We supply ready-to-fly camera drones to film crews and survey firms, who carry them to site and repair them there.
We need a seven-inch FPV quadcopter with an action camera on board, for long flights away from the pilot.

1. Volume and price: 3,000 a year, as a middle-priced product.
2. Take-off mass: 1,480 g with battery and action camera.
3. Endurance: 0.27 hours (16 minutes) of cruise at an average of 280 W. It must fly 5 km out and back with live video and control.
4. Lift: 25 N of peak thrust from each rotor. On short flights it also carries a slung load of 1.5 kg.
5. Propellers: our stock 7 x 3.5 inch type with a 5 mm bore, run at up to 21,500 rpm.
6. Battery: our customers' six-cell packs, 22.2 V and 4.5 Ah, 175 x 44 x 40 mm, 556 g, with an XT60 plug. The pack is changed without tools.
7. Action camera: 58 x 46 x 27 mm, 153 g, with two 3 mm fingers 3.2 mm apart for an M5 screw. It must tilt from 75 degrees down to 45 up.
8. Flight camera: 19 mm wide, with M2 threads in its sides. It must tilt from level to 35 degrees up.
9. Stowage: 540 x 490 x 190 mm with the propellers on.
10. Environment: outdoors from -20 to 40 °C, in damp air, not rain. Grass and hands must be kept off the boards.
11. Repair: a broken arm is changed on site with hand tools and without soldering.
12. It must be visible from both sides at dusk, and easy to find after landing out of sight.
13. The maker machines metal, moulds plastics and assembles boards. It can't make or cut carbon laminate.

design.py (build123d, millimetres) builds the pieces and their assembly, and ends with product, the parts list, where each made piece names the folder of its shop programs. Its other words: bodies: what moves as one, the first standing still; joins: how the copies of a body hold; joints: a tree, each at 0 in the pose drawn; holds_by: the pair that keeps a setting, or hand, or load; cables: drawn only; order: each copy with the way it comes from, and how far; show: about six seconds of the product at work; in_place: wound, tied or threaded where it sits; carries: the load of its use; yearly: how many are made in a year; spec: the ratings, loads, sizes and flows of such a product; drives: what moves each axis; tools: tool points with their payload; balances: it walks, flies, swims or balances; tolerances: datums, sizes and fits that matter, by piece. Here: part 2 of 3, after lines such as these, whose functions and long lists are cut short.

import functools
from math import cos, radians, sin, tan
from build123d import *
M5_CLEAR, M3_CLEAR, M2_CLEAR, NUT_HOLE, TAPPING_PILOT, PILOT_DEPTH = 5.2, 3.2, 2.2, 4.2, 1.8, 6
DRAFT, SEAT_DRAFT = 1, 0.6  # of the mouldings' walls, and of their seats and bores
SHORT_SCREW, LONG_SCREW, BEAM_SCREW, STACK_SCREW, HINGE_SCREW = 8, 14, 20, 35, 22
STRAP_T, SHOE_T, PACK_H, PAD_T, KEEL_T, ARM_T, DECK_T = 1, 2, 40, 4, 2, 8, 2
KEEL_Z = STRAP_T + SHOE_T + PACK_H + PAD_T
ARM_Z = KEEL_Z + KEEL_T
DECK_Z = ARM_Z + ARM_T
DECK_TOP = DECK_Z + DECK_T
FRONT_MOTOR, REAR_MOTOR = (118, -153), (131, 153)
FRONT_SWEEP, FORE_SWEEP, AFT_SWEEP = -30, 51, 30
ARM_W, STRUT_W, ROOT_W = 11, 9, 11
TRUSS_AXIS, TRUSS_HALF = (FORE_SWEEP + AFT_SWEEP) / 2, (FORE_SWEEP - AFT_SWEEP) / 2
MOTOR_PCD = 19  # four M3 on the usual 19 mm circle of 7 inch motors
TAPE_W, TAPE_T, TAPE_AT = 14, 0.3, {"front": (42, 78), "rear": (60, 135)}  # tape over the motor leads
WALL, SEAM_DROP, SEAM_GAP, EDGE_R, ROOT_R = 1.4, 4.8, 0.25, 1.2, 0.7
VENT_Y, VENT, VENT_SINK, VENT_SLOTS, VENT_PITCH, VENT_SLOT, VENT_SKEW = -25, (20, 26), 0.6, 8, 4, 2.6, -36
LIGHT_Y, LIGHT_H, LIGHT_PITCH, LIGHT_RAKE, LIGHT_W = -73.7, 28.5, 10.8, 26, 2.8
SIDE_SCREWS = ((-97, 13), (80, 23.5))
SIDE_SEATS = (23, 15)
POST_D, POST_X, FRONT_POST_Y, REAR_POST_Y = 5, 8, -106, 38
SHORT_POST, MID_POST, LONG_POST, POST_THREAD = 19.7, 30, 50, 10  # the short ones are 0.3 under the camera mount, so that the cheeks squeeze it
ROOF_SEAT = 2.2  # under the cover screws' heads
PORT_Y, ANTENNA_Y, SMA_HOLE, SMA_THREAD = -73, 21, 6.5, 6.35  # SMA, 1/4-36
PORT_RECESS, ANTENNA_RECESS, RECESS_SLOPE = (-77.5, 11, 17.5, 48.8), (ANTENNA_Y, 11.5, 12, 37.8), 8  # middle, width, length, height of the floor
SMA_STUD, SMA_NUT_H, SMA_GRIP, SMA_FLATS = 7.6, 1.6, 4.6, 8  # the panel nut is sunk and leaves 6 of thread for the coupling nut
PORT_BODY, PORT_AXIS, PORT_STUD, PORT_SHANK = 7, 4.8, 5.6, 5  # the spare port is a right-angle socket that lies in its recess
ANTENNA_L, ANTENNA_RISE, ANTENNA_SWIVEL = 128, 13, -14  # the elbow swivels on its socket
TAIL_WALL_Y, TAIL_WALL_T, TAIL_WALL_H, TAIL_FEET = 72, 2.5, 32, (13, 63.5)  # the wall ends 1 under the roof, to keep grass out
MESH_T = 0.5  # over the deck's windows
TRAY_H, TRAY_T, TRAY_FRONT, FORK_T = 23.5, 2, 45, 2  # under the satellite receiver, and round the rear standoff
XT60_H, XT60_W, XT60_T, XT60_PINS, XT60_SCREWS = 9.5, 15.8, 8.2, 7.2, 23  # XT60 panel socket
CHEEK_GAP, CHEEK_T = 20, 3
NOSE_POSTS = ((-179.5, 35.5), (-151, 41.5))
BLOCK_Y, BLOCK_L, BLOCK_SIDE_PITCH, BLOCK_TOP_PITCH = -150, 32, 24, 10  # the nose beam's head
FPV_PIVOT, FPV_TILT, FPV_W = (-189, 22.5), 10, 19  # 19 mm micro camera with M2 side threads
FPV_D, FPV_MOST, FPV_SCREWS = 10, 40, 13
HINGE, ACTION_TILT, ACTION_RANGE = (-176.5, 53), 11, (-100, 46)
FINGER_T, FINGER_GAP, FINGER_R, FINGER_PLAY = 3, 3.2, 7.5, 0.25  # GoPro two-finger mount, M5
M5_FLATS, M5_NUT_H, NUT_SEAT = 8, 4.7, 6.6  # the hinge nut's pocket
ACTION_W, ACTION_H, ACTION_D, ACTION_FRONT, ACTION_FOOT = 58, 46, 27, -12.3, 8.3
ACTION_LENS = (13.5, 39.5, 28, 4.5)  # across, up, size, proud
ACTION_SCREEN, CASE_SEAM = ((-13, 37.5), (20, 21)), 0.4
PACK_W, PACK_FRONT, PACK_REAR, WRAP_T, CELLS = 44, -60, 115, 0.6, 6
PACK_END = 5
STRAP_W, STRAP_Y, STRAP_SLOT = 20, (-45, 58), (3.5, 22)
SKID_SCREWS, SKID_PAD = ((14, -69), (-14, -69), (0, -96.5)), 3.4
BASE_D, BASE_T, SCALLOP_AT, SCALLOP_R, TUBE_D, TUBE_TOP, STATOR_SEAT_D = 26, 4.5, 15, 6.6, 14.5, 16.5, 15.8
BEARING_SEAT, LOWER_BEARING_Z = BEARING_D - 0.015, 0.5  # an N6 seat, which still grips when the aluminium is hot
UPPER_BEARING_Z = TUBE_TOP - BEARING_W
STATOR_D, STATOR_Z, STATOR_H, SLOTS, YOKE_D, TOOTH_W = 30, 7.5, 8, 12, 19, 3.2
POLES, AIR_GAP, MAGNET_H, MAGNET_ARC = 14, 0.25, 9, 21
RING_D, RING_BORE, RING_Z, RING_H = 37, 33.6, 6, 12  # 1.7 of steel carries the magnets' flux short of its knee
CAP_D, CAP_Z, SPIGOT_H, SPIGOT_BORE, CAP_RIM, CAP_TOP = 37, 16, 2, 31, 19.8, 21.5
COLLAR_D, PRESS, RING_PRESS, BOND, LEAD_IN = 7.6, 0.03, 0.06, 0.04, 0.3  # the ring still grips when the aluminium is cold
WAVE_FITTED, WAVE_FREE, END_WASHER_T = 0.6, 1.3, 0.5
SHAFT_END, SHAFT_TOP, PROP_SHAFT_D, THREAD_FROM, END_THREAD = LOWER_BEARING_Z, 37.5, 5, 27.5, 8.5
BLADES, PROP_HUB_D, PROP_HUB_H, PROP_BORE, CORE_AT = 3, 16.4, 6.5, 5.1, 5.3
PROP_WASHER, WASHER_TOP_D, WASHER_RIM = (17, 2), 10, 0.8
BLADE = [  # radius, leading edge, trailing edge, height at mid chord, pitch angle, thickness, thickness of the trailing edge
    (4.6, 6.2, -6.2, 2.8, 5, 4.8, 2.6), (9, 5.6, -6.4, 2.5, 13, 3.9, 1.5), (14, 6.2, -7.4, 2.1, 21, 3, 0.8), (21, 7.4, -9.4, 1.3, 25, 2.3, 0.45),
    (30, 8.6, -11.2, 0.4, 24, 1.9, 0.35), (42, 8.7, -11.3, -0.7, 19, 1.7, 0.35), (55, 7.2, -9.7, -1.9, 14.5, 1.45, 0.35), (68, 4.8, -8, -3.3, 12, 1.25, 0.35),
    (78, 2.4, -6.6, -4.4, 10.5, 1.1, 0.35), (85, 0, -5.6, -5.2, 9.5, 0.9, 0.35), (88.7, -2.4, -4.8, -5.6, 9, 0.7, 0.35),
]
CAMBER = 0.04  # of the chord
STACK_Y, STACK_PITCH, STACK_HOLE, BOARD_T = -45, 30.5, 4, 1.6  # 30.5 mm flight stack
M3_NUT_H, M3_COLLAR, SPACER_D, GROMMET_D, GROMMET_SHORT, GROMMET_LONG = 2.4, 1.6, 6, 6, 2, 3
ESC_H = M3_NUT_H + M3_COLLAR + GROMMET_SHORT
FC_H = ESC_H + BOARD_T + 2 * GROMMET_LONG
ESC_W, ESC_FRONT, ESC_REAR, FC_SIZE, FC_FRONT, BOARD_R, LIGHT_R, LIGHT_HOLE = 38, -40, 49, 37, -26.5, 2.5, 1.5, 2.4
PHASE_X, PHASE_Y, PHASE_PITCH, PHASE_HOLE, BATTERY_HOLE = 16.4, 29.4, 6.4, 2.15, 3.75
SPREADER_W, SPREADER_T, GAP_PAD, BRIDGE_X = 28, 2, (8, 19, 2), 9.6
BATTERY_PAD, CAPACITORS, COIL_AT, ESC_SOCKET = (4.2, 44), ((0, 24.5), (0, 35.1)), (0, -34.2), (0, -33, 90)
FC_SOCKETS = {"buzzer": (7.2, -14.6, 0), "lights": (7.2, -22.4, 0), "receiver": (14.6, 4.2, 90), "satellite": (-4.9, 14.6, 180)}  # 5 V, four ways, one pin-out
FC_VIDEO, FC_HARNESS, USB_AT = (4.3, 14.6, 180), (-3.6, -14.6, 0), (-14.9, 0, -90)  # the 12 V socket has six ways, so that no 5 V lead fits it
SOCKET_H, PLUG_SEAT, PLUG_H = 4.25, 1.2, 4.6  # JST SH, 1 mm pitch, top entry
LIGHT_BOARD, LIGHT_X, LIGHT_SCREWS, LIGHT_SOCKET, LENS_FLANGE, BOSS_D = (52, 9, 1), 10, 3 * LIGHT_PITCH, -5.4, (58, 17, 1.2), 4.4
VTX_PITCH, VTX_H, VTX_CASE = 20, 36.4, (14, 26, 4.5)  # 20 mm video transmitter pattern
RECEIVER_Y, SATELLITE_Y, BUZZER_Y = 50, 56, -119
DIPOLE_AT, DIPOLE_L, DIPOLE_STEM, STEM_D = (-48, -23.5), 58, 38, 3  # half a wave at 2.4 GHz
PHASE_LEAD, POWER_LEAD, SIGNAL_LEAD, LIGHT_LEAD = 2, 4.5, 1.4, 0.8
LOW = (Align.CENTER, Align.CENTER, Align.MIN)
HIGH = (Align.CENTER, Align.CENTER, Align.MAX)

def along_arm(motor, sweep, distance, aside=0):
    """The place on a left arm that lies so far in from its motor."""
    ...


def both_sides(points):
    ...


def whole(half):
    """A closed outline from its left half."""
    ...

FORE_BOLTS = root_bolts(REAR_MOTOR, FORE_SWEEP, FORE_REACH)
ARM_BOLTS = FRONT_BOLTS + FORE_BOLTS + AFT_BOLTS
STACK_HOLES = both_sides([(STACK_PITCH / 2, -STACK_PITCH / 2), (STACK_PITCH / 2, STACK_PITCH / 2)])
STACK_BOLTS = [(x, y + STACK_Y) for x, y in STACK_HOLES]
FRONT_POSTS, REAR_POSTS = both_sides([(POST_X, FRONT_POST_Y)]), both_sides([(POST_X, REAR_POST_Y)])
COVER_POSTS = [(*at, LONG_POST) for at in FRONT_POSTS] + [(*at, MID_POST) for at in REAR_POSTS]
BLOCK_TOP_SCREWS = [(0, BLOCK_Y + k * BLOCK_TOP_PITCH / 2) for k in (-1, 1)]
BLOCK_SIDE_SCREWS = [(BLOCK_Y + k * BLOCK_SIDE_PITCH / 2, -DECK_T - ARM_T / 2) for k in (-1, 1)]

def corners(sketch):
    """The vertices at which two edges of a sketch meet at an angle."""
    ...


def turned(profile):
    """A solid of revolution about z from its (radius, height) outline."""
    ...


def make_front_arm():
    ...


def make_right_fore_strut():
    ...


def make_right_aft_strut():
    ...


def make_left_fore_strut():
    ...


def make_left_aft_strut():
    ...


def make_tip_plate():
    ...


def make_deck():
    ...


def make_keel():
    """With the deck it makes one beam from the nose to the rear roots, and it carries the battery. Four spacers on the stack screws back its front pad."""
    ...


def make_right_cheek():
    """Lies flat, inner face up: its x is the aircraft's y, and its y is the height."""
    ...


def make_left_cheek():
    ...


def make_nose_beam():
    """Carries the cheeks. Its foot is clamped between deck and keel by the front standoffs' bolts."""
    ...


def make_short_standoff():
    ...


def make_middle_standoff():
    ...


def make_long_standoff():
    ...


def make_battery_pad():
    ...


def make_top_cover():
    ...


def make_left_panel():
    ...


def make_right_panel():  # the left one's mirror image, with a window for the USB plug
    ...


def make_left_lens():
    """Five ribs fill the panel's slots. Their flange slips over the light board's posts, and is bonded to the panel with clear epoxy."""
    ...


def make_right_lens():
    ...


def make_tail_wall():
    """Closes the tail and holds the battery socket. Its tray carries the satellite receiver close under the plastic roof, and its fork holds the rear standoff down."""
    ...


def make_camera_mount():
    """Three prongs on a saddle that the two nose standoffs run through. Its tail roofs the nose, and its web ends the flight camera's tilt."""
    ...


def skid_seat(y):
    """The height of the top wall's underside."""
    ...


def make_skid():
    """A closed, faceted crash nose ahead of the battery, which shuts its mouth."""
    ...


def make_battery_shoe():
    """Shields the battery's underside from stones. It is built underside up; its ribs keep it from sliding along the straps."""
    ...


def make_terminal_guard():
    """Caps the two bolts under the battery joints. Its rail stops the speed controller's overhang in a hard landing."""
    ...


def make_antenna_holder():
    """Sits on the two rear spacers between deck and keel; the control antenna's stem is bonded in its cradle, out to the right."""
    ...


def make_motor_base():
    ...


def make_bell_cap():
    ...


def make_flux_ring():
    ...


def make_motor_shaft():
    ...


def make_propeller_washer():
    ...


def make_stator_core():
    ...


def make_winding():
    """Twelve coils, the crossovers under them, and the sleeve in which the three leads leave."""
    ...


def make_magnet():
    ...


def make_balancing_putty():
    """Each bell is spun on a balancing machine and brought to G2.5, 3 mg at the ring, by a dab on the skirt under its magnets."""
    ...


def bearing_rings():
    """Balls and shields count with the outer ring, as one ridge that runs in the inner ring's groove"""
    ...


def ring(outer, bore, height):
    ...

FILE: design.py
# ================================================================ Propeller

def mean_line(row, hand, at):
    """A point of the section's cambered middle line: at is 0 at the leading and 1 at the trailing edge."""
    radius, lead, trail, height, pitch, *_ = row
    chord = lead - trail
    return Vector(radius, hand * (lead - at * chord), height + chord * ((0.5 - at) * tan(radians(pitch)) + 4 * CAMBER * at * (1 - at)))


def aerofoil(row, hand):
    """A round nose, the greatest thickness at a third of the chord, and a fine trailing edge."""
    thick, tail = row[5:]
    stations = ((0.02, 0.36), (0.08, 0.68), (0.18, 0.9), (0.33, 1), (0.55, 0.86), (0.8, 0.46), (1, 0))
    half = lambda at, share: Vector(0, 0, (share * thick if at < 0.33 else tail + share * (thick - tail)) / 2)
    back, face = ([mean_line(row, hand, at) + half(at, share) * side for at, share in stations] for side in (1, -1))
    turns = [at ** 0.5 for at, _ in stations]
    outline = Edge.make_spline([*reversed(back), mean_line(row, hand, 0), *face], parameters=[*(-t for t in reversed(turns)), 0, *turns])
    return Face(Wire([outline, Edge.make_line(face[-1], back[-1])]))


def propeller(hand):
    """hand is 1 for anticlockwise, seen from above."""
    with BuildPart() as blade:
        loft([aerofoil(row, hand) for row in BLADE])
    with BuildPart() as prop:
        add(ring(PROP_HUB_D, PROP_BORE, PROP_HUB_H))
        with PolarLocations(0, BLADES):
            add(blade.part)
        with PolarLocations(CORE_AT, 2 * BLADES, 30):  # cored from below
            Cone(1.4, 1.3, PROP_HUB_H - 1.8, align=LOW, mode=Mode.SUBTRACT)
    return prop.part


def make_anticlockwise_propeller():
    return propeller(1)


def make_clockwise_propeller():
    return propeller(-1)


# ================================================================ Boards

def make_speed_controller():
    with BuildPart() as board:
        with BuildSketch():
            with Locations((0, (ESC_FRONT + ESC_REAR) / 2)):
                RectangleRounded(ESC_W, ESC_REAR - ESC_FRONT, BOARD_R)
            with Locations(STACK_HOLES):
                Circle(STACK_HOLE / 2, mode=Mode.SUBTRACT)
            with Locations(both_sides([(PHASE_X, end * PHASE_Y + k * PHASE_PITCH) for end in (1, -1) for k in (-1, 0, 1)])):
                Circle(PHASE_HOLE / 2, mode=Mode.SUBTRACT)
            with Locations(both_sides([BATTERY_PAD])):
                Circle(BATTERY_HOLE / 2, mode=Mode.SUBTRACT)
        extrude(amount=BOARD_T)
    return board.part


def make_heat_spreader():
    """Lies under the four bridges, over the deck's cooling windows."""
    with BuildPart() as plate:
        with BuildSketch() as plan:
            Rectangle(SPREADER_W, 2 * PHASE_Y + GAP_PAD[1] + 1)
            with Locations(STACK_HOLES):
                Circle(GROMMET_D / 2 + 1.5, mode=Mode.SUBTRACT)
            with Locations((0, COIL_AT[1] - 4)):  # clears the gate supply's coil
                Rectangle(7, 14, mode=Mode.SUBTRACT)
            fillet(corners(plan), 1.5)
            with Locations(*CAPACITORS):
                SlotOverall(9, 4, mode=Mode.SUBTRACT)
        extrude(amount=SPREADER_T)
    return plate.part


def make_flight_controller():
    with BuildPart() as board:
        with BuildSketch():
            with Locations((0, (FC_FRONT + FC_SIZE / 2) / 2)):
                RectangleRounded(FC_SIZE, FC_SIZE / 2 - FC_FRONT, BOARD_R)
            with Locations(STACK_HOLES):
                Circle(STACK_HOLE / 2, mode=Mode.SUBTRACT)
        extrude(amount=BOARD_T)
    return board.part


def make_light_board():
    with BuildPart() as board:
        with BuildSketch():
            RectangleRounded(*LIGHT_BOARD[:2], LIGHT_R)
            with GridLocations(LIGHT_SCREWS, 0, 2, 1):
                Circle(LIGHT_HOLE / 2, mode=Mode.SUBTRACT)
        extrude(amount=LIGHT_BOARD[2])
    return board.part


# ================================================================ Bought units

def make_front_mesh():
    """Covers the deck's three front windows, and passes between the stack's nuts. Drawn as a plain sheet."""
    with BuildPart() as mesh:
        with BuildSketch():
            Polygon(*whole([(16, -83), (16, -66), (11.7, -66), (11.7, -23.5), (16, -23.5), (16, -6.5)]), align=None)
        extrude(amount=MESH_T)
    return mesh.part


def make_rear_mesh():
    """Covers the deck's rear window, with a slot for the control antenna's lead."""
    with BuildPart() as mesh:
        with BuildSketch():
            with Locations((0, 25)):
                Rectangle(28, 17)
            with Locations((-0.4, 29)):
                SlotOverall(7.4, 3.4, rotation=90, mode=Mode.SUBTRACT)
        extrude(amount=MESH_T)
    return mesh.part


def make_action_camera():
    """About its hinge, looking along -y."""
    middle, back, top = ACTION_FOOT + ACTION_H / 2, ACTION_FRONT + ACTION_D, ACTION_FOOT + ACTION_H
    lens_x, lens_h, lens, proud = ACTION_LENS
    with BuildPart() as camera:
        with BuildSketch(Plane.XZ.offset(-back)):
            with Locations((0, middle)):
                RectangleRounded(ACTION_W, ACTION_H, 7)
        extrude(amount=ACTION_D)
        fillet(camera.edges().filter_by(Plane.XZ), 2.5)
        with BuildSketch(Plane.XZ.offset(-ACTION_FRONT - 3)):
            with Locations((lens_x, lens_h)):
                RectangleRounded(lens, lens, 6)
        extrude(amount=proud + 3)
        chamfer(camera.edges().group_by(Axis.Y)[0], 1)
        for glass in (lens_glass(), screen_glass()):
            add(glass, mode=Mode.SUBTRACT)
        with BuildSketch(Plane.XZ.offset(-back)):  # rear screen
            with Locations((0, middle)):
                RectangleRounded(ACTION_W - 10, ACTION_H - 10, 3)
        extrude(amount=0.3, mode=Mode.SUBTRACT)
        with BuildSketch(Plane.XZ.offset(-ACTION_FRONT)):  # bezel round the front screen
            with Locations(ACTION_SCREEN[0]):
                RectangleRounded(*(size + 3 for size in ACTION_SCREEN[1]), 3)
                RectangleRounded(*(size + 3 - 2 * CASE_SEAM for size in ACTION_SCREEN[1]), 3 - CASE_SEAM, mode=Mode.SUBTRACT)
            with Locations((lens_x, lens_h)):
                RectangleRounded(lens, lens, 6, mode=Mode.SUBTRACT)
        with BuildSketch(Plane.YZ.offset(ACTION_W / 2)):  # seam of the side panel
            with Locations((ACTION_FRONT + ACTION_D / 2, middle)):
                RectangleRounded(ACTION_D - 7, ACTION_H - 16, 2)
                RectangleRounded(ACTION_D - 7 - 2 * CASE_SEAM, ACTION_H - 16 - 2 * CASE_SEAM, 2 - CASE_SEAM, mode=Mode.SUBTRACT)
        extrude(amount=-CASE_SEAM, mode=Mode.SUBTRACT)
        with BuildSketch(Plane.XY.offset(top)):  # shutter button
            with Locations((-12, ACTION_FRONT + ACTION_D / 2)):
                RectangleRounded(15, 12, 3.5)
        extrude(amount=0.9)
        with BuildSketch(Plane.YZ.offset(ACTION_W / 2)):  # mode button
            with Locations((ACTION_FRONT + ACTION_D / 2 + 1, middle - 4)):
                RectangleRounded(10, 11, 2)
        extrude(amount=0.7)
        for side in (1, -1):
            with BuildSketch(Plane.YZ.offset(side * (FINGER_GAP + FINGER_T) / 2)):
                Circle(FINGER_R)
                Rectangle(2 * FINGER_R, ACTION_FOOT + 1, align=(Align.CENTER, Align.MIN))
                Circle(M5_CLEAR / 2, mode=Mode.SUBTRACT)
        extrude(amount=FINGER_T / 2, both=True)
    return camera.part


def lens_glass():
    lens_x, lens_h, lens, proud = ACTION_LENS
    with BuildPart() as glass:
        with BuildSketch(Plane.XZ.offset(proud - ACTION_FRONT)):
            with Locations((lens_x, lens_h)):
                RectangleRounded(lens - 5, lens - 5, 4)
        extrude(amount=-2)
    return glass.part


def make_action_lens():
    lens_x, lens_h, _, proud = ACTION_LENS
    with BuildPart() as glass:
        add(lens_glass())
        with BuildSketch(Plane.XZ.offset(proud - ACTION_FRONT)):
            with Locations((lens_x, lens_h)):
                for outer, inner in ((8.5, 7), (4.6, 4)):  # rings of the objective
                    Circle(outer)
                    Circle(inner, mode=Mode.SUBTRACT)
        extrude(amount=-0.6, mode=Mode.SUBTRACT)
    return glass.part


def screen_glass():
    with BuildPart() as glass:
        with BuildSketch(Plane.XZ.offset(-ACTION_FRONT)):
            with Locations(ACTION_SCREEN[0]):
                RectangleRounded(*ACTION_SCREEN[1], 1.5)
        extrude(amount=-1)
    return glass.part


def make_flight_camera():
    """About its pivot, looking along -y."""
    with BuildPart() as camera:
        Box(FPV_W, FPV_D, FPV_W)
        fillet(camera.edges().filter_by(Axis.X), 1.5)
        add(turned([(0, 4), (6, 4), (6, 8), (7, 8.5), (7, 12), (6.4, 12.6), (5.2, 12.6), (5.2, 11.6), (0, 11.6)]), rotation=(90, 0, 0))
        with Locations(Plane.XZ.offset(FPV_D / 2)):  # heads of the case screws
            with GridLocations(FPV_SCREWS, FPV_SCREWS, 2, 2):
                Cylinder(1.1, 0.5, align=LOW)
                Box(1.5, 0.4, 0.5, align=LOW, mode=Mode.SUBTRACT)
        for side in (1, -1):
            with Locations(Plane((side * FPV_W / 2, 0, 0), z_dir=(side, 0, 0))):
                Cylinder(1, 4, align=HIGH, mode=Mode.SUBTRACT)
    return camera.part


def make_flight_lens():
    with BuildPart() as lens:
        with BuildSketch() as half:
            with BuildLine():
                Polyline((0, -13.8), (0, -11.6), (5.2, -11.6), (5.2, -12.2))
                RadiusArc((5.2, -12.2), (0, -13.8), 9.3)
            make_face()
        revolve(axis=Axis.Y)
    return lens.part


def pack_section(inset=0.0):
    with BuildSketch(Plane.XZ) as section:
        RectangleRounded(PACK_W - 2 * inset, PACK_H - 2 * inset, 2.4 - inset)
    return section.sketch


def make_battery_wrap():
    length = PACK_REAR - PACK_FRONT - 3
    with BuildPart() as wrap:
        extrude(pack_section(), amount=length / 2, both=True)
        extrude(pack_section(WRAP_T), amount=length / 2, both=True, mode=Mode.SUBTRACT)
    return wrap.part


def make_battery_end():
    with BuildPart() as end:
        extrude(pack_section(WRAP_T), amount=PACK_END)
        fillet(end.edges().group_by(Axis.Y)[-1], 1.4)
    return end.part


def make_battery_cell():
    with BuildPart() as cell:
        Box(PACK_W - 2 * WRAP_T, PACK_REAR - PACK_FRONT - 2 * PACK_END, (PACK_H - 2 * WRAP_T) / CELLS)
        fillet(cell.edges().filter_by(Axis.Y), 2)
    return cell.part


def make_strap():
    with BuildPart() as strap:
        with BuildSketch(Plane.XZ):
            with Locations((0, (ARM_Z + STRAP_T) / 2)):
                RectangleRounded(PACK_W + 2 * STRAP_T, ARM_Z + STRAP_T, 2.5)
                RectangleRounded(PACK_W, ARM_Z - STRAP_T, 1.5, mode=Mode.SUBTRACT)
        extrude(amount=STRAP_W / 2, both=True)
        with Locations((-PACK_W / 2 - STRAP_T - 1, 0, PACK_H / 2)):  # buckle
            Box(2.4, STRAP_W + 4, 9)
    return strap.part


def lead_tape(width):
    """Wound round an arm and the three leads that lie on it."""
    bundle = Polygon(*whole([(width / 2, 0), (width / 2, ARM_T), (1.7 * PHASE_LEAD, ARM_T + PHASE_LEAD + 0.2)]), align=None)
    with BuildPart() as tape:
        with BuildSketch(Plane.YZ):
            offset(bundle, amount=TAPE_T)
            add(bundle, mode=Mode.SUBTRACT)
        extrude(amount=TAPE_W / 2, both=True)
    return tape.part


PORT_MOUTH = Location((0, -PORT_BODY / 2 - PORT_STUD, PORT_AXIS), (90, 0, 0))


def make_antenna_socket():
    """A bulkhead socket, from the floor of its recess."""
    with BuildPart() as socket:
        with BuildSketch(Plane.XY.offset(-WALL)):
            RegularPolygon(SMA_FLATS / 2, 6, major_radius=False)
        extrude(amount=-2)
        Cylinder(SMA_THREAD / 2, SMA_STUD, align=LOW)
        Cylinder(SMA_THREAD / 2, WALL, align=HIGH)
        Cylinder(1.8, 7, align=HIGH)
    return socket.part


def antenna_cap():
    """A coupling nut under a closed crown; it seats on the socket's end, clear of the panel nut."""
    rim = SMA_STUD - SMA_GRIP
    with BuildPart() as cap:
        with BuildSketch(Plane.XY.offset(rim)):
            RegularPolygon(4.2, 6, major_radius=False)
        extrude(amount=3)
        add(turned([(0, rim + 3), (4.2, rim + 3), (3.9, SMA_STUD + 0.3), (2.4, SMA_STUD + 1.3), (0, SMA_STUD + 1.5)]))
        Cylinder(SMA_THREAD / 2, SMA_STUD, align=LOW, mode=Mode.SUBTRACT)
    return cap.part


def make_port_socket():
    """A right-angle bulkhead socket, from the floor of its recess: a square body, a shank through the roof, and a stud toward -y."""
    with BuildPart() as socket:
        Box(PORT_BODY, PORT_BODY, PORT_AXIS + PORT_BODY / 2, align=LOW)
        chamfer(socket.faces().sort_by(Axis.Z)[-1].edges(), 1.2)
        Cylinder(SMA_THREAD / 2, PORT_SHANK, align=HIGH)
        Cylinder(1.8, PORT_SHANK + 2, align=HIGH)
        with Locations(PORT_MOUTH):
            Cylinder(SMA_THREAD / 2, PORT_STUD, align=HIGH)
    return socket.part


def make_port_terminator():
    """From the stud's end: a coupling nut, and the load in a stepped nose."""
    with BuildPart() as cap:
        with BuildSketch():
            RegularPolygon(SMA_FLATS / 2, 6, major_radius=False)
        extrude(amount=-3)
        add(turned([(0, -SMA_GRIP), (3.7, -SMA_GRIP), (3.7, 0.4), (2.9, 0.7), (2.9, 1.7), (1.9, 1.7), (1.9, 2.6), (1.6, 2.9), (0, 2.9)]))
        Cylinder(SMA_THREAD / 2, SMA_GRIP, align=HIGH, mode=Mode.SUBTRACT)
    return cap.part


def make_antenna_stem():
    with BuildPart() as stem:
        neck = ANTENNA_L - 14
        profile = [(0, 0), (2.6, 0), (2.8, 8), (1.7, 22), (1.6, neck - 2), (2.6, neck), (5.5, neck), (6.5, neck + 1), (6.5, ANTENNA_L - 1), (5.5, ANTENNA_L), (0, ANTENNA_L)]
        with Locations(Location((0, 1, SMA_STUD - 1.9), (ANTENNA_RISE - 90, 0, 0))):
            add(turned(profile))
        add(antenna_cap(), mode=Mode.SUBTRACT)
        Cylinder(SMA_THREAD / 2, SMA_STUD, align=LOW, mode=Mode.SUBTRACT)
    return stem.part


def make_control_antenna():
    """A T dipole about its feed point, upright, with its stem toward +x."""
    with BuildPart() as antenna:
        Cylinder(1.2, DIPOLE_L)
        fillet(antenna.edges().filter_by(GeomType.CIRCLE), 0.8)
        with BuildSketch(Plane.XZ):
            RectangleRounded(7, 11, 2)
        extrude(amount=2, both=True)
        Cylinder(STEM_D / 2, DIPOLE_STEM, rotation=(0, 90, 0), align=LOW)
    return antenna.part


def transmitter_port(end, x):
    """Where a plug bottoms in the front (-1) or the rear (1) of the transmitter's case."""
    return Location((x, end * (VTX_CASE[1] / 2 - SOCKET_H + PLUG_SEAT), -2.8), (-90 * end, 0, 0))


VIDEO_PORT, CAMERA_PORT = transmitter_port(1, 2.4), transmitter_port(-1, -2.2)


def make_video_transmitter():  # its board's top face is z = 0
    with BuildPart() as unit:
        with BuildSketch():
            RectangleRounded(26, 30, 2)
            with GridLocations(VTX_PITCH, VTX_PITCH, 2, 2):
                Circle(1.2, mode=Mode.SUBTRACT)
        extrude(amount=-1)
        Box(*VTX_CASE, align=HIGH)
        Box(14, 28, 1.5, align=LOW)
        with GridLocations(2.6, 0, 6, 1):
            Box(1, 28, 5.5, align=LOW)
        with Locations(VIDEO_PORT, CAMERA_PORT):
            add(signal_plug(6, 0), mode=Mode.SUBTRACT)
    return unit.part


def module(width, length, height):
    """A small sleeved unit on its foam tape."""
    with BuildPart() as unit:
        Box(width, length, height, align=LOW)
        fillet(unit.edges().filter_by(Axis.Z), 1.5)
        chamfer(unit.edges().group_by(Axis.Z)[-1], 0.6)
    return unit.part


def make_satellite_receiver():  # its ceramic patch looks up
    with BuildPart() as unit:
        add(module(20, 20, 3))
        add(module(18, 18, 7))
    return unit.part


def make_buzzer():
    with BuildPart() as buzzer:
        add(module(24, 13, 6))
        with Locations((-5, 0, 0)):
            Cylinder(5.5, 11, align=LOW)
            with Locations((0, 0, 11)):
                Hole(1, 2)
    return buzzer.part


def make_power_socket():
    """From the tail wall's inner face, with its mouth toward +y."""
    with BuildPart() as socket:
        with BuildSketch(Plane.XZ):
            RectangleRounded(XT60_SCREWS + 6, 12, 2.5)
            with GridLocations(XT60_SCREWS, 0, 2, 1):
                Circle(1.5, mode=Mode.SUBTRACT)
        extrude(amount=4)
        Box(XT60_W, 12, XT60_T)
        with BuildSketch(Plane.XZ):
            with GridLocations(XT60_PINS, 0, 2, 1):
                Circle(2.1)
        extrude(amount=10)
        add(power_plug_nose(0), mode=Mode.SUBTRACT)
    return socket.part


def power_plug_nose(grip=PRESS):
    top = 3.1 + grip / 2
    with BuildPart() as nose:
        with BuildSketch(Plane.XZ.offset(1)):
            Polygon((6.8, top), (-4.8, top), (-6.8, 1.2), (-6.8, -1.2), (-4.8, -top), (6.8, -top), align=None)
        extrude(amount=-7)
    return nose.part


def make_power_plug():
    with BuildPart() as plug:
        add(power_plug_nose())
        with BuildSketch(Plane.XZ.offset(-6)):
            RectangleRounded(XT60_W, XT60_T, 1.5)
        extrude(amount=-14)
    return plug.part


def signal_socket(ways):
    with BuildPart() as socket:
        Box(ways + 2, 2.9, SOCKET_H, align=LOW)
        with Locations((0, 0, PLUG_SEAT)):
            add(signal_plug(ways, 0), mode=Mode.SUBTRACT)
    return socket.part


def signal_plug(ways, grip=PRESS):
    with BuildPart() as plug:
        Box(ways + 1 + grip, 1.9, PLUG_H, align=LOW)
        with Locations((0, 0.95, 0)):  # key
            Box(1, 0.5, PLUG_H, align=LOW)
    return plug.part


def make_usb_socket():
    with BuildPart() as socket:
        with BuildSketch(Plane.XZ.offset(-3.65)):
            with Locations((0, 1.6)):
                RectangleRounded(8.9, 3.2, 1.2)
        extrude(amount=7.3)
        with BuildSketch(Plane.XZ.offset(3.65)):
            with Locations((0, 1.6)):
                RectangleRounded(8.3, 2.6, 1)
                Rectangle(6.7, 0.7, mode=Mode.SUBTRACT)
        extrude(amount=-6, mode=Mode.SUBTRACT)
    return socket.part


def make_capacitor():
    with BuildPart() as can:
        Cylinder(5, 16, align=LOW)
        fillet(can.edges().filter_by(GeomType.CIRCLE), 0.6)
    return can.part


def make_grommet():
    rim, neck, top = GROMMET_D / 2, STACK_HOLE / 2, BOARD_T + GROMMET_LONG
    return turned([(1.5, -GROMMET_SHORT), (rim, -GROMMET_SHORT), (rim, 0), (neck, 0), (neck, BOARD_T), (rim, BOARD_T), (rim, top), (1.5, top)])


# ================================================================ Standard parts

def screw(d, length, head, key):
    """head: its (radius, height) outline from the bearing face up; key: across the flats of its socket."""
    with BuildPart() as part:
        add(turned([(0, -length), (0.38 * d, -length), (d / 2, 0.12 * d - length), (d / 2, 0), *head, (0, head[-1][1])]))
        with BuildSketch(Plane.XY.offset(head[-1][1])):
            RegularPolygon(key / 2, 6, major_radius=False)
        extrude(amount=-0.6 * head[-1][1], mode=Mode.SUBTRACT)
    return part.part


def button_screw(d, length):
    r, h = 0.95 * d, 0.55 * d
    return screw(d, length, [(r, 0), (r, 0.15 * h), (0.9 * r, 0.42 * h), (0.72 * r, 0.76 * h), (0.46 * r, h)], {3: 2, 5: 3}[d])


def nut(d, flats, height, collar=0.0):
    with BuildPart() as part:
        with BuildSketch():
            RegularPolygon(flats / 2, 6, major_radius=False)
        extrude(amount=height)
        if collar:
            add(turned([(0, height), (0.47 * flats, height), (0.47 * flats, height + collar / 2), (0.4 * flats, height + collar), (0, height + collar)]))
        Hole(d / 2)
    return part.part


# ================================================================ Assembly

DECK = Pos(0, 0, DECK_TOP)
FLIP = Rot(180, 0, 0)
ROTORS = {  # place, heading of its arm, hand (1 is anticlockwise; diagonal rotors share one, so that their torques cancel), angle of the first blade
    "front left": (FRONT_MOTOR, FRONT_SWEEP, -1, -11),
    "front right": ((-FRONT_MOTOR[0], FRONT_MOTOR[1]), 180 - FRONT_SWEEP, 1, 1),
    "rear left": (REAR_MOTOR, TRUSS_AXIS, 1, -13),
    "rear right": ((-REAR_MOTOR[0], REAR_MOTOR[1]), 180 - TRUSS_AXIS, -1, 6),
}
MOTORS = [Location((*at, DECK_Z), heading) for at, heading, _, _ in ROTORS.values()]
BELLS = [Location((*at, DECK_Z), angle) for at, _, _, angle in ROTORS.values()]
HANDS = [hand for _, _, hand, _ in ROTORS.values()]
ESC, FC = DECK * Pos(0, STACK_Y, ESC_H), DECK * Pos(0, STACK_Y, FC_H)
LIGHTS = [DECK * Plane((side * LIGHT_X, LIGHT_Y, LIGHT_H), x_dir=(0, side, 0), z_dir=(side, 0, 0)).location for side in (1, -1)]
FPV = DECK * Location((0, *FPV_PIVOT), (-FPV_TILT, 0, 0))
ACTION = DECK * Location((0, *HINGE), (-ACTION_TILT, 0, 0))
PORT, ANTENNA = DECK * Pos(0, PORT_Y, PORT_RECESS[3]), DECK * Pos(0, ANTENNA_Y, ANTENNA_RECESS[3])
VTX = DECK * Pos(0, VENT_Y, VTX_H)
POWER = DECK * Pos(0, TAIL_WALL_Y, XT60_H)
RECEIVER, DIPOLE = DECK * Pos(0, RECEIVER_Y), Pos(*DIPOLE_AT, ARM_Z + ARM_T / 2)
SATELLITE = DECK * Location((0, TAIL_WALL_Y, TRAY_H), (SEAT_DRAFT, 0, 0)) * Pos(0, SATELLITE_Y - TAIL_WALL_Y)
PACK = Pos(0, (PACK_FRONT + PACK_REAR) / 2, STRAP_T + SHOE_T + PACK_H / 2)


def on_board(board, place):
    return board * Location((*place[:2], BOARD_T), place[2])


SMALL_SOCKETS = [on_board(FC, place) for place in FC_SOCKETS.values()] + [board * Pos(LIGHT_SOCKET, 0) * Rot(0, 180, 0) for board in LIGHTS]
VIDEO_SOCKET, WIDE_SOCKETS = on_board(FC, FC_VIDEO), [on_board(FC, FC_HARNESS), on_board(ESC, ESC_SOCKET)]


def arm_place(motor, sweep, side):
    """A left (1) or right (-1) arm, with its channel underneath."""
    return Location((side * motor[0], motor[1], DECK_Z), 90 - side * (90 - sweep)) * FLIP


def tape_places(motor, sweep, distances):
    return [Location((side * x, y, ARM_Z), side * sweep) for x, y in (along_arm(motor, sweep, d) for d in distances) for side in (1, -1)]


def sideways(x, y, h):
    """At a place in the fuselage, with z pointing outboard."""
    return DECK * Location((x, y, h), (0, 90 if x > 0 else -90, 0))


if __name__ == "__main__":
    front_arm, tip_plate, spacer = make_front_arm(), make_tip_plate(), ring(SPACER_D, M3_CLEAR, ARM_T)
    short_post, middle_post, long_post, pad, strap = make_short_standoff(), make_middle_standoff(), make_long_standoff(), make_battery_pad(), make_strap()
    base, cap, flux_ring, shaft, core, winding, magnet = make_motor_base(), make_bell_cap(), make_flux_ring(), make_motor_shaft(), make_stator_core(), make_winding(), make_magnet()
    outer_ring, inner_ring = bearing_rings()
    end_washer, pivot_washer, prop_washer = ring(7, 3.2, END_WASHER_T), ring(5, 2.2, (CHEEK_GAP - FPV_W) / 2), make_propeller_washer()
    wave_washer, putty = ring(8, 6.1, WAVE_FITTED), make_balancing_putty()
    clockwise, anticlockwise = make_clockwise_propeller(), make_anticlockwise_propeller()
    light_board, grommet, cell, pack_end = make_light_board(), make_grommet(), make_battery_cell(), make_battery_end()
    small_socket, small_plug, video_plug, wide_socket, wide_plug = signal_socket(4), signal_plug(4), signal_plug(6), signal_socket(8), signal_plug(8)
    arm_tape, strut_tape, gap_pad, capacitor = lead_tape(ARM_W), lead_tape(STRUT_W), Box(*GAP_PAD, align=HIGH), make_capacitor()
    short_screw, long_screw, beam_screw, stack_screw = (button_screw(3, length) for length in (SHORT_SCREW, LONG_SCREW, BEAM_SCREW, STACK_SCREW))
    pivot_screw = screw(2, 6, [(1.9, 0), (1.9, 1.8), (1.75, 2)], 1.5)
    tapping_screw = screw(2.2, 6.5, [(2.1, 0), (2.1, 1.06), (1.4, 1.83)], 1.4)
    press_nut = turned([(1.5, -0.9), (2.1, -0.9), (2.1, 0), (3.15, 0), (3.15, 1.5), (1.5, 1.5)])
    lock_nut, prop_nut, socket_nut = nut(3, 5.5, M3_NUT_H, M3_COLLAR), nut(5, M5_FLATS, M5_NUT_H, 1.5), nut(SMA_THREAD, SMA_FLATS, SMA_NUT_H)
    cheek_x, washer_z = CHEEK_GAP / 2 + CHEEK_T, CAP_TOP + PROP_HUB_H

    assembly = Compound(children=[
        Pos(0, 0, DECK_Z) * make_deck(),  # Deck-1
        DECK * make_front_mesh(),  # Front mesh-1
        DECK * make_rear_mesh(),  # Rear mesh-1
        *[arm_place(FRONT_MOTOR, FRONT_SWEEP, side) * front_arm for side in (1, -1)],  # Front arm
        arm_place(REAR_MOTOR, FORE_SWEEP, 1) * make_left_fore_strut(),  # Left fore strut-1
        arm_place(REAR_MOTOR, FORE_SWEEP, -1) * make_right_fore_strut(),  # Right fore strut-1
        arm_place(REAR_MOTOR, AFT_SWEEP, 1) * make_left_aft_strut(),  # Left aft strut-1
        arm_place(REAR_MOTOR, AFT_SWEEP, -1) * make_right_aft_strut(),  # Right aft strut-1
        Pos(0, 0, KEEL_Z) * make_keel(),  # Keel-1
        *[DECK * Pos(at) * press_nut for at in ARM_BOLTS],  # Press nut
        *[Pos(*at, DECK_Z) * FLIP * press_nut for at in both_sides([TAIL_FEET])],  # Press nut
        *[Pos(*at, ARM_Z) * press_nut for at in SKID_SCREWS],  # Press nut
        *[Pos(*at, KEEL_Z) * FLIP * long_screw for at in ARM_BOLTS],  # Arm bolt, thread lock
        *[DECK * Pos(at) * long_post for at in FRONT_POSTS],  # Long standoff
        *[DECK * Pos(at) * middle_post for at in REAR_POSTS],  # Middle standoff
        *[Pos(*at, KEEL_Z) * FLIP * beam_screw for at in FRONT_POSTS],  # Beam bolt, thread lock
        *[Pos(*at, DECK_Z) * FLIP * short_screw for at in REAR_POSTS],  # Post screw, thread lock

        *[place * Pos(0, 0, -ARM_T - KEEL_T) * tip_plate for place in MOTORS],  # Tip plate
        *[place * Pos(0, 0, -ARM_T - KEEL_T) * hole * FLIP * long_screw for place in MOTORS for hole in PolarLocations(MOTOR_PCD / 2, 4, 45)],  # Motor screw, thread lock
        *[place * base for place in MOTORS],  # Motor base
        *[place * Pos(0, 0, z) * outer_ring for place in MOTORS for z in (LOWER_BEARING_Z, UPPER_BEARING_Z)],  # Bearing outer ring
        *[place * Pos(0, 0, z) * inner_ring for place in MOTORS for z in (LOWER_BEARING_Z, UPPER_BEARING_Z)],  # Bearing inner ring
        *[place * Pos(0, 0, STATOR_Z) * core for place in MOTORS],  # Stator core
        *[place * Pos(0, 0, STATOR_Z) * winding for place in MOTORS],  # Stator winding
        *[place * shaft for place in BELLS],  # Motor shaft
        *[place * cap for place in BELLS],  # Bell cap
        *[place * Pos(0, 0, RING_Z) * flux_ring for place in BELLS],  # Rotor flux ring
        *[place * Pos(0, 0, CAP_Z - MAGNET_H) * pole * magnet for place in BELLS for pole in PolarLocations(0, POLES)],  # Rotor magnet
        *[place * Pos(0, 0, RING_Z + LEAD_IN) * putty for place in BELLS],  # Balancing putty
        *[place * Pos(0, 0, TUBE_TOP) * wave_washer for place in BELLS],  # Wave washer
        *[place * Pos(0, 0, SHAFT_END - END_WASHER_T) * end_washer for place in BELLS],  # Shaft washer
        *[place * Pos(0, 0, SHAFT_END - END_WASHER_T) * FLIP * short_screw for place in BELLS],  # Shaft screw, thread lock
        *[place * Pos(0, 0, CAP_TOP) * clockwise for place, hand in zip(BELLS, HANDS) if hand < 0],  # Clockwise propeller
        *[place * Pos(0, 0, CAP_TOP) * anticlockwise for place, hand in zip(BELLS, HANDS) if hand > 0],  # Anticlockwise propeller
        *[place * Pos(0, 0, washer_z) * prop_washer for place in BELLS],  # Propeller washer
        *[place * Pos(0, 0, washer_z + PROP_WASHER[1]) * prop_nut for place in BELLS],  # Propeller nut
        *[place * arm_tape for place in tape_places(FRONT_MOTOR, FRONT_SWEEP, TAPE_AT["front"])],  # Arm tape
        *[place * strut_tape for place in tape_places(REAR_MOTOR, FORE_SWEEP, TAPE_AT["rear"])],  # Strut tape

        *[Pos(*at, KEEL_Z) * FLIP * stack_screw for at in STACK_BOLTS],  # Stack screw
        *[Pos(*at, ARM_Z) * spacer for at in STACK_BOLTS],  # Keel spacer
        *[DECK * Location(at, 30) * lock_nut for at in STACK_BOLTS],  # Stack lock nut
        DECK * Pos(0, FORE_BOLTS[0][1]) * make_terminal_guard(),  # Terminal guard-1
        ESC * make_speed_controller(),  # Speed controller-1
        *[ESC * Pos(at) * gap_pad for at in both_sides([(BRIDGE_X, PHASE_Y), (BRIDGE_X, -PHASE_Y)])],  # Thermal pad
        ESC * Pos(0, 0, -GAP_PAD[2] - SPREADER_T) * make_heat_spreader(),  # Heat spreader-1
        *[ESC * Pos(*at, BOARD_T) * capacitor for at in CAPACITORS],  # Capacitor
        FC * make_flight_controller(),  # Flight controller-1
        on_board(FC, USB_AT) * make_usb_socket(),  # USB socket-1
        *[ESC * Pos(at) * grommet for at in STACK_HOLES],  # Grommet
        *[FC * Pos(*at, BOARD_T) * FLIP * grommet for at in STACK_HOLES],  # Grommet
        *[FC * Location((*at, BOARD_T + GROMMET_SHORT), 30) * lock_nut for at in STACK_HOLES],  # Stack lock nut
        *[place * small_socket for place in SMALL_SOCKETS],  # Signal socket
        *[place * Pos(0, 0, PLUG_SEAT) * small_plug for place in SMALL_SOCKETS],  # Signal plug
        VIDEO_SOCKET * signal_socket(6),  # Video socket-1
        VIDEO_SOCKET * Pos(0, 0, PLUG_SEAT) * video_plug,  # Video plug-1
        *[place * wide_socket for place in WIDE_SOCKETS],  # Harness socket
        *[place * Pos(0, 0, PLUG_SEAT) * wide_plug for place in WIDE_SOCKETS],  # Harness plug
        DECK * Pos(0, BUZZER_Y) * make_buzzer(),  # Buzzer-1
        RECEIVER * module(19, 13, 4),  # Receiver-1
        Pos(0, STACK_Y + STACK_PITCH / 2, ARM_Z) * make_antenna_holder(),  # Antenna holder-1
        DIPOLE * make_control_antenna(),  # Control antenna-1
        SATELLITE * make_satellite_receiver(),  # Satellite receiver-1
        DECK * make_tail_wall(),  # Tail wall-1
        *[DECK * Pos(*at, TAIL_WALL_T - (TAIL_WALL_Y - TAIL_FEET[1]) * tan(radians(SEAT_DRAFT))) * short_screw for at in both_sides([TAIL_FEET])],  # Tail screw
        POWER * make_power_socket(),  # Battery socket-1
        *[POWER * Location((side * XT60_SCREWS / 2, TAIL_WALL_T, 0), (-90, 0, 0)) * short_screw for side in (1, -1)],  # Socket screw

        Pos(0, BLOCK_Y, DECK_Z) * make_nose_beam(),  # Nose beam-1
        *[DECK * Pos(at) * short_screw for at in BLOCK_TOP_SCREWS],  # Beam screw, thread lock
        DECK * Plane.YZ.offset(cheek_x).location * FLIP * make_left_cheek(),  # Left cheek-1
        DECK * Plane.YZ.offset(-cheek_x).location * make_right_cheek(),  # Right cheek-1
        *[sideways(side * cheek_x, *at) * short_screw for side in (1, -1) for at in BLOCK_SIDE_SCREWS],  # Chin screw, thread lock
        *[sideways(SHORT_POST / 2, *at) * FLIP * short_post for at in (*NOSE_POSTS, SIDE_SCREWS[1])],  # Short standoff
        *[sideways(side * cheek_x, *at) * short_screw for side in (1, -1) for at in NOSE_POSTS],  # Cheek screw, nylon patch
        DECK * make_camera_mount(),  # Camera mount-1
        FPV * make_flight_camera(),  # Flight camera-1
        FPV * make_flight_lens(),  # Flight camera lens-1
        *[sideways(side * FPV_W / 2, *FPV_PIVOT) * pivot_washer for side in (1, -1)],  # Pivot washer
        *[sideways(side * cheek_x, *FPV_PIVOT) * pivot_screw for side in (1, -1)],  # Pivot screw
        ACTION * make_action_camera(),  # Action camera-1
        ACTION * make_action_lens(),  # Action camera lens-1
        ACTION * screen_glass(),  # Action camera screen-1
        sideways(CHEEK_GAP / 2, *HINGE) * button_screw(5, HINGE_SCREW),  # Hinge screw-1
        sideways(-NUT_SEAT, *HINGE) * nut(5, M5_FLATS, M5_NUT_H),  # Hinge nut-1

        DECK * make_left_panel(),  # Left panel-1
        DECK * make_right_panel(),  # Right panel-1
        sideways(MID_POST / 2, *SIDE_SCREWS[0]) * FLIP * middle_post,  # Middle standoff-3
        *[sideways(side * seat, *at) * long_screw for side in (1, -1) for at, seat in zip(SIDE_SCREWS, SIDE_SEATS)],  # Panel screw
        *[board * light_board for board in LIGHTS],  # Light board
        DECK * make_left_lens(),  # Left lens-1
        DECK * make_right_lens(),  # Right lens-1
        *[board * Pos(side * LIGHT_SCREWS / 2, 0) * FLIP * tapping_screw for board in LIGHTS for side in (1, -1)],  # Board screw
        DECK * make_top_cover(),  # Top cover-1
        *[DECK * Pos(x, y, h + ROOF_SEAT) * short_screw for x, y, h in COVER_POSTS],  # Cover screw
        VTX * make_video_transmitter(),  # Video transmitter-1
        *[VTX * hole * Pos(0, 0, -1) * FLIP * tapping_screw for hole in GridLocations(VTX_PITCH, VTX_PITCH, 2, 2)],  # Board screw
        VTX * VIDEO_PORT * video_plug,  # Video plug-2
        VTX * CAMERA_PORT * signal_plug(6),  # Camera plug-1
        PORT * make_port_socket(),  # Port socket-1
        PORT * PORT_MOUTH * make_port_terminator(),  # Port terminator-1
        ANTENNA * make_antenna_socket(),  # Antenna socket-1
        *[place * socket_nut for place in (PORT * Pos(0, 0, -WALL - SMA_NUT_H), ANTENNA)],  # Socket nut
        ANTENNA * Rot(0, 0, ANTENNA_SWIVEL) * antenna_cap(),  # Antenna elbow-1
        ANTENNA * Rot(0, 0, ANTENNA_SWIVEL) * make_antenna_stem(),  # Video antenna-1

        Location() * make_skid(),  # Skid-1
        *[Pos(x, y, skid_seat(y - M3_CLEAR / 2)) * FLIP * short_screw for x, y in SKID_SCREWS],  # Skid screw
        *[Pos(0, y, KEEL_Z - PAD_T) * pad for y in STRAP_Y],  # Battery pad
        PACK * make_battery_wrap(),  # Battery-1
        *[PACK * Pos(0, 0, (k - (CELLS - 1) / 2) * (PACK_H - 2 * WRAP_T) / CELLS) * cell for k in range(CELLS)],  # Battery cell
        *[PACK * Rot(0, 0, turn) * Pos(0, (PACK_REAR - PACK_FRONT) / 2) * pack_end for turn in (0, 180)],  # Battery end
        Pos(0, 0, STRAP_T + SHOE_T) * Rot(0, 180, 0) * make_battery_shoe(),  # Battery shoe-1
        *[Pos(0, y) * strap for y in STRAP_Y],  # Battery strap
        POWER * make_power_plug(),  # Battery plug-1
        POWER * Pos(0, 16, XT60_T / 2) * module(18, 8, 4),  # Balance plug-1
    ])


# ================================================================ Product

UP, DOWN, LEFT, RIGHT, AFT, FORWARD = (0, 0, 1), (0, 0, -1), (1, 0, 0), (-1, 0, 0), (0, 1, 0), (0, -1, 0)


def copies(name, first, last=None):
    return [f"{name}-{k}" for k in range(first, (last or first) + 1)]


def spot(place, x=0, y=0, z=0):
    return (place * Pos(x, y, z)).position


def way(place, x=0, y=0, z=1):
    return spot(place, x, y, z) - spot(place)


def cable(d, finish, points, leaves, arrives, first_body="frame"):
    points = [Vector(p) for p in points]
    between = [(b - a).normalized() + (c - b).normalized() for a, b, c in zip(points, points[1:], points[2:])]
    ways = [Vector(leaves), *between, Vector(arrives)]
    bodies = [first_body] + ["frame"] * (len(points) - 1)
    return {"d": d, "finish": finish, "through": [[body, list(p), list(w.normalized())] for body, p, w in zip(bodies, points, ways)]}


def inside(*points):
    return [spot(DECK, *p) for p in points]


def phase_leads(side, motor, heading, sweep, run, end):
    """Three leads side by side: out of the motor, along the arm, through the panel's notch and on to their pads."""
    leads, lying = [], PHASE_LEAD / 2 + 0.1
    for k in range(3):
        aside, lane, pad_y = end * (k - 1) * (PHASE_LEAD + 0.1), PHASE_X - k * (PHASE_LEAD + 0.4), STACK_Y + end * (PHASE_Y + (1 - k) * PHASE_PITCH)
        top = ESC_H + BOARD_T
        points = [(*along_arm(motor, heading, 15, aside), 1.5 - DECK_T)]
        points += [(*along_arm(motor, sweep, d, aside), h) for d, h in ((34, lying - DECK_T), (50, lying - DECK_T), (run - 36, lying - DECK_T), (run - 21, lying - DECK_T), (run, 2.6))]
        rise = 4 if end > 0 and k > 0 else 1.6  # the inner rear leads arch over the surge diode
        points += [(lane + 0.6, STACK_Y + end * (44 if end < 0 else 50), top + rise)]
        points += [(lane, pad_y + end * 8, top + 2.4)] * (k > 0) + [(PHASE_X, pad_y, top + PHASE_LEAD / 2)]
        leaves = (-side * cos(radians(heading)), -sin(radians(heading)), 0)
        leads.append(cable(PHASE_LEAD, "black rubber", inside(*[(side * x, y, h) for x, y, h in points]), leaves, (side * 0.5 * k, -end, -0.2)))
    return leads


def plug_top(socket, along=0):
    return spot(socket, along, 0, PLUG_SEAT + PLUG_H)


def pins(socket, numbers=(1, 2), ways=4):
    """Where wires enter a plug, by their pins' numbers: the supply is on 1, and ground on 2."""
    return [plug_top(socket, number - (ways + 1) / 2) for number in numbers]


def power_leads():
    plug_back, leads = TAIL_WALL_Y + 20, []
    loops = {-1: [(-3, 116, 71), (-1, 139, 61), (0, 151, 42), (-1, 148, 24), (-5, 131, 14)], 1: [(7, 120, 60), (8, 141, 48), (8, 152, 30), (8, 145, 14), (7, 130, 9)]}
    for side, colour in ((1, "black rubber"), (-1, "#8c2a22 rubber")):
        pin = side * XT60_PINS / 2
        run = inside((side * BATTERY_PAD[0], STACK_Y + BATTERY_PAD[1], ESC_H + BOARD_T + POWER_LEAD / 2), (side * 2.7, REAR_POST_Y, XT60_H), (pin, TAIL_WALL_Y - 10, XT60_H))
        leads.append(cable(POWER_LEAD, colour, run, AFT, AFT))
        leads.append(cable(POWER_LEAD, "#4a4a4a rubber", [spot(DECK, pin, plug_back, XT60_H), *loops[side], (side * 6, PACK_REAR, 11)], AFT, FORWARD))
    balance = [spot(POWER, 0, 20, XT60_T / 2 + 2), (3, 110, 68), (3, 129, 59), (0, 139, 44), (-6, 131, 30), (-10, PACK_REAR, 26)]
    return leads + [cable(4, "black rubber", balance, AFT, FORWARD)]  # seven sleeved wires as one cable


def twin_lead(starts, points, leaves, arrives, ends=()):
    """Supply and return side by side, each from its own pin; the signal wires of the same plug run with them, and aren't drawn"""
    aside = Vector(0.6 * LIGHT_LEAD * (-1 if starts[0].X > starts[1].X + 0.5 else 1), 0, 0)
    return [cable(LIGHT_LEAD, colour, [starts[k], *(p + aside * (2 * k - 1) for p in points), *ends[k:k + 1]], leaves, arrives) for k, colour in enumerate(("#8c2a22 plastic", "black plastic"))]


def signal_leads():
    """Leads to the roof and the panels have loops, so that these can be held 70 mm off while they are plugged in."""
    buzzer, lights, receiver, satellite, left_light, right_light = SMALL_SOCKETS
    video_port, camera_port, between_plates = VTX * VIDEO_PORT, VTX * CAMERA_PORT, -DECK_T - ARM_T / 2
    coax = SIGNAL_LEAD, "black rubber"
    return [
        cable(1.2, "#d8d8d8 plastic", [plug_top(WIDE_SOCKETS[0]), *inside((-2.8, -66, 25), (-1, -75, 21.5)), plug_top(WIDE_SOCKETS[1])], (0, -0.4, 1), DOWN),  # eight wires as one
        *twin_lead(pins(buzzer), inside((3, -65, 25), (2, -80, 21), (3, -97, 18), (4, -111, 14), (5, BUZZER_Y, 6)), (-0.5, -0.5, 1), DOWN),
        # The light boards share pin 1, whose wire forks behind the plug; each has a switched return of its own.
        *[lead for numbers, light, loop in (((1, 4), left_light, ((7, -76, 22.4), (7, -93, 22), (5, -100, 27), (2.5, -94, 31), (0.5, -84, 28.5))), ((1, 3), right_light, ((5, -76, 22.4), (-2, -90, 22), (-5, -99, 26), (-5, -92, 32), (-0.5, -73, 28.5))))
          for lead in twin_lead(pins(lights, numbers), inside(*loop), (0, -0.7, 1), -way(light), pins(light, numbers))],
        *twin_lead(pins(receiver), [*inside((14, -34, 24.4), (11.5, -22, 23), (11, 10, 18), (13.5, 32, 9), (12.6, 40, 3)), spot(RECEIVER, 7.5, -6.5, 2)], (0, 1, 1), (-1, 1, 0)),
        *twin_lead(pins(VIDEO_SOCKET, ways=6), inside((5.5, -24, 25.2), (8, -8, 23), (9, 14, 21.5), (8.5, 25, 25), (8, 21, 29), (5.5, 4, 32)), (0, 0.6, 1), -way(video_port), pins(video_port * Pos(0, 0, -PLUG_SEAT), ways=6)),
        *twin_lead(pins(satellite), [*inside((-5.5, -24, 25.2), (-8, -8, 24), (-7, 16, 22), (-2, 33, 24)), spot(SATELLITE, -2, -10, 1.5)], (0, 0.6, 1), AFT),
        cable(*coax, [spot(FPV, 5, FPV_D / 2), *inside((4.5, -168, 14), (3, -148, 6), (2, -136, 17), (0, -148, 29), (-2, -160, 19), (-3, -146, 13), (-3, -128, 24), (-2, -104, 37), (-4, -72, 36), (-2.2, -52, 34)),
                      spot(camera_port, z=PLUG_H)], way(FPV, 0, 1, 0), -way(camera_port), "flight camera"),
        cable(*coax, [spot(VTX, -4, VTX_CASE[1] / 2, -2.8), *inside((-3, 0, 30), (-1, 14, 25)), spot(ANTENNA, z=-7)], way(VTX, 0, 1, 0), way(ANTENNA)),
        cable(*coax, [spot(VTX, 4.5, -VTX_CASE[1] / 2, -2.8), *inside((3.5, -55, 33.5), (1, -67, 35.5)), spot(PORT, z=-PORT_SHANK - 2)], FORWARD, UP),
        cable(*coax, [spot(DIPOLE, DIPOLE_STEM), *inside((-3, -19, between_plates), (0, -10, between_plates), (0, 10, between_plates), (0, 24, -2), (-1, 34, 2)), spot(RECEIVER, -2, -6.5, 2)], LEFT, AFT),
    ]


def step(names, direction, travel=40):
    return {"put": names, "from": list(direction), "travel": travel}


def rotor(k):
    """The copies that turn with motor k."""
    single = ["Motor shaft", "Bell cap", "Rotor flux ring", "Balancing putty", "Wave washer", "Shaft washer", "Shaft screw, thread lock", "Propeller washer", "Propeller nut"]
    return [f"{name}-{k}" for name in single] + magnets(k) + copies("Bearing inner ring", 2 * k - 1, 2 * k) + [propeller_of(k)]


def magnets(k):
    return copies("Rotor magnet", POLES * (k - 1) + 1, POLES * k)


def propeller_of(k):
    return f"{'Anticlockwise' if HANDS[k - 1] > 0 else 'Clockwise'} propeller-{HANDS[:k].count(HANDS[k - 1])}"


def motor_joins(k):
    return [
        [f"Stator core-{k}", f"Motor base-{k}", "glue"], [f"Bell cap-{k}", f"Motor shaft-{k}", "press"], [f"Rotor flux ring-{k}", f"Bell cap-{k}", "press"],
        *[[name, f"Rotor flux ring-{k}", "glue"] for name in (*magnets(k), f"Balancing putty-{k}")],
        *[[f"Bearing outer ring-{n}", f"Motor base-{k}", "press"] for n in (2 * k - 1, 2 * k)],
    ]


def motor_steps(k):
    lower, upper = ([f"Bearing outer ring-{n}", f"Bearing inner ring-{n}"] for n in (2 * k - 1, 2 * k))
    return [
        {"group": f"bell {k}", "steps": [{"put": [f"Bell cap-{k}"]}, step([f"Motor shaft-{k}"], DOWN), step([f"Rotor flux ring-{k}"], DOWN), step(magnets(k), DOWN),
            step([f"Balancing putty-{k}"], DOWN)]},
        {"group": f"motor {k}", "steps": [
            {"put": [f"Motor base-{k}"]}, step(lower, DOWN), step(upper, UP), step([f"Stator core-{k}", f"Stator winding-{k}"], UP),
            step([f"Wave washer-{k}"], UP), step([f"@bell {k}"], UP), step([f"Shaft washer-{k}"], DOWN), step([f"Shaft screw, thread lock-{k}"], DOWN)]},
        step([f"@motor {k}"], UP), step([f"Tip plate-{k}"], DOWN), step(copies("Motor screw, thread lock", 4 * k - 3, 4 * k), DOWN),
    ]


def panel_steps(k, side):
    inward = -way(LIGHTS[k - 1])
    return {"group": f"{side.lower()} panel", "steps": [
        {"put": [f"{side} panel-1"]}, step([f"{side} lens-1"], inward), step([f"@light {k}"], inward), step(copies("Board screw", 2 * k - 1, 2 * k), inward), step([f"Signal plug-{4 + k}"], inward)]}


def made(folder, material, finish, **more):
    return {"folder": folder, "material": material, "finish": finish, **more}


def bought(name, finish, grams, material=None, **more):
    return {"bought": name, "finish": finish, "grams": grams, **({"material": material} if material else {}), **more}


def standard(name, finish="blackened steel"):
    return {"bought": name, "finish": finish}


def thread(male, d, pitch, start, end):
    return {"male": male, "d": d, "pitch": pitch, "from": list(start), "to": list(end)}


def post_threads(length):
    return [thread(False, 3, 0.5, (0, 0, 0), (0, 0, POST_THREAD)), thread(False, 3, 0.5, (0, 0, length), (0, 0, length - POST_THREAD))]


LAMINATE, ANODISED = ("phenolic laminate", "#262628 plastic"), ("aluminium 7075-T6", "#232325 anodised")
NYLON, TOUGH_NYLON, OPAL = ("PA6-GF30", "#2b2b2d plastic"), ("PA6", "#2b2b2d plastic"), ("PC", "white plastic")
SHEET = ("aluminium 6061-T6", ANODISED[1])  # soft enough for the press nuts to clinch in
SHORT_M3, LONG_M3 = f"ISO7380 M3x{SHORT_SCREW}", f"ISO7380 M3x{LONG_SCREW}"
BEARING, STATOR = "ball bearing MR126ZZ 6 x 12 x 4, clearance MC5", "wound stator 30 x 8, 12 slots, for a 1300 rpm/V 6S brushless motor"
ACTION_CAMERA, FLIGHT_CAMERA = "action camera with two-finger mount and its own battery", "digital FPV micro camera 19 mm"
BATTERY, VIDEO_ANTENNA = "lithium polymer battery 6S 22.2 V 4.5 Ah 100 Wh 75C with balance lead", "5.8 GHz circularly polarised antenna with SMA elbow"
SMA_PITCH = 25.4 / 36
SMA_NUT = [thread(False, SMA_THREAD, SMA_PITCH, (0, 0, SMA_STUD - SMA_GRIP), (0, 0, SMA_STUD))]
NUMBERS = range(1, len(ROTORS) + 1)
ON_FOOT = [(BASE_D / 2 - 1) * cos(radians(45))] * 2
MOTOR_RPM, MOTOR_RATED, MOTOR_PEAK, MOTOR_THRUST = 21500, 0.14, 0.3, 25

product = {
    "name": "FPV quadcopter drone with camera",
    "yearly": 3000,
    "pieces": {
        "Deck": made("deck", *SHEET),
        "Front arm": made("front_arm", *ANODISED),
        "Left fore strut": made("left_fore_strut", *ANODISED),
        "Right fore strut": made("right_fore_strut", *ANODISED),
        "Left aft strut": made("left_aft_strut", *ANODISED),
        "Right aft strut": made("right_aft_strut", *ANODISED),
        "Tip plate": made("tip_plate", *LAMINATE),
        "Keel": made("keel", *SHEET),
        "Left cheek": made("left_cheek", *ANODISED),
        "Right cheek": made("right_cheek", *ANODISED),
        "Nose beam": made("nose_beam", *ANODISED),
        "Short standoff": made("short_standoff", *ANODISED, threads=post_threads(SHORT_POST)),
        "Middle standoff": made("middle_standoff", *ANODISED, threads=post_threads(MID_POST)),
        "Long standoff": made("long_standoff", *ANODISED, threads=post_threads(LONG_POST)),
        "Top cover": made("top_cover", *NYLON),
        "Left panel": made("left_panel", *NYLON),
        "Right panel": made("right_panel", *NYLON),
        "Tail wall": made("tail_wall", *NYLON),
        "Camera mount": made("camera_mount", *NYLON),
        "Skid": made("skid", *TOUGH_NYLON),
        "Battery shoe": made("battery_shoe", *NYLON),
        "Front mesh": bought("woven steel mesh, 0.25 wire, 1.25 openings, cut for the deck's front windows", "stainless steel", 1.1, "stainless steel 304"),
        "Rear mesh": bought("woven steel mesh, 0.25 wire, 1.25 openings, cut for the deck's rear window", "stainless steel", 0.25, "stainless steel 304"),
        "Terminal guard": made("terminal_guard", *NYLON),
        "Antenna holder": made("antenna_holder", *NYLON),
        "Left lens": made("left_lens", *OPAL),
        "Right lens": made("right_lens", *OPAL),
        "Battery pad": made("battery_pad", "rubber EPDM", "black rubber"),
        "Motor base": made("motor_base", *ANODISED),
        "Bell cap": made("bell_cap", *ANODISED),
        "Rotor flux ring": made("flux_ring", "mild steel S235", "#232325 paint"),
        "Motor shaft": made("motor_shaft", "stainless steel 420", "stainless steel"),
        "Propeller washer": made("propeller_washer", *ANODISED),
        "Speed controller": made("speed_controller", "FR4", "black plastic"),
        "Heat spreader": made("heat_spreader", "aluminium 5052-H32", ANODISED[1]),
        "Flight controller": made("flight_controller", "FR4", "black plastic"),
        "Light board": made("light_board", "FR4", "white plastic"),
        **{f"{hand} propeller": bought(f"three-blade propeller 7 x 3.5 inch, 5 mm bore, balanced, {hand.lower()}", "#77827b clear plastic", 7.3, "PC") for hand in ("Clockwise", "Anticlockwise")},
        "Stator core": bought(STATOR, "#3c5a4a paint", 20, "electrical steel M270-35A"),
        "Stator winding": bought(STATOR, "copper", 11, "copper"),
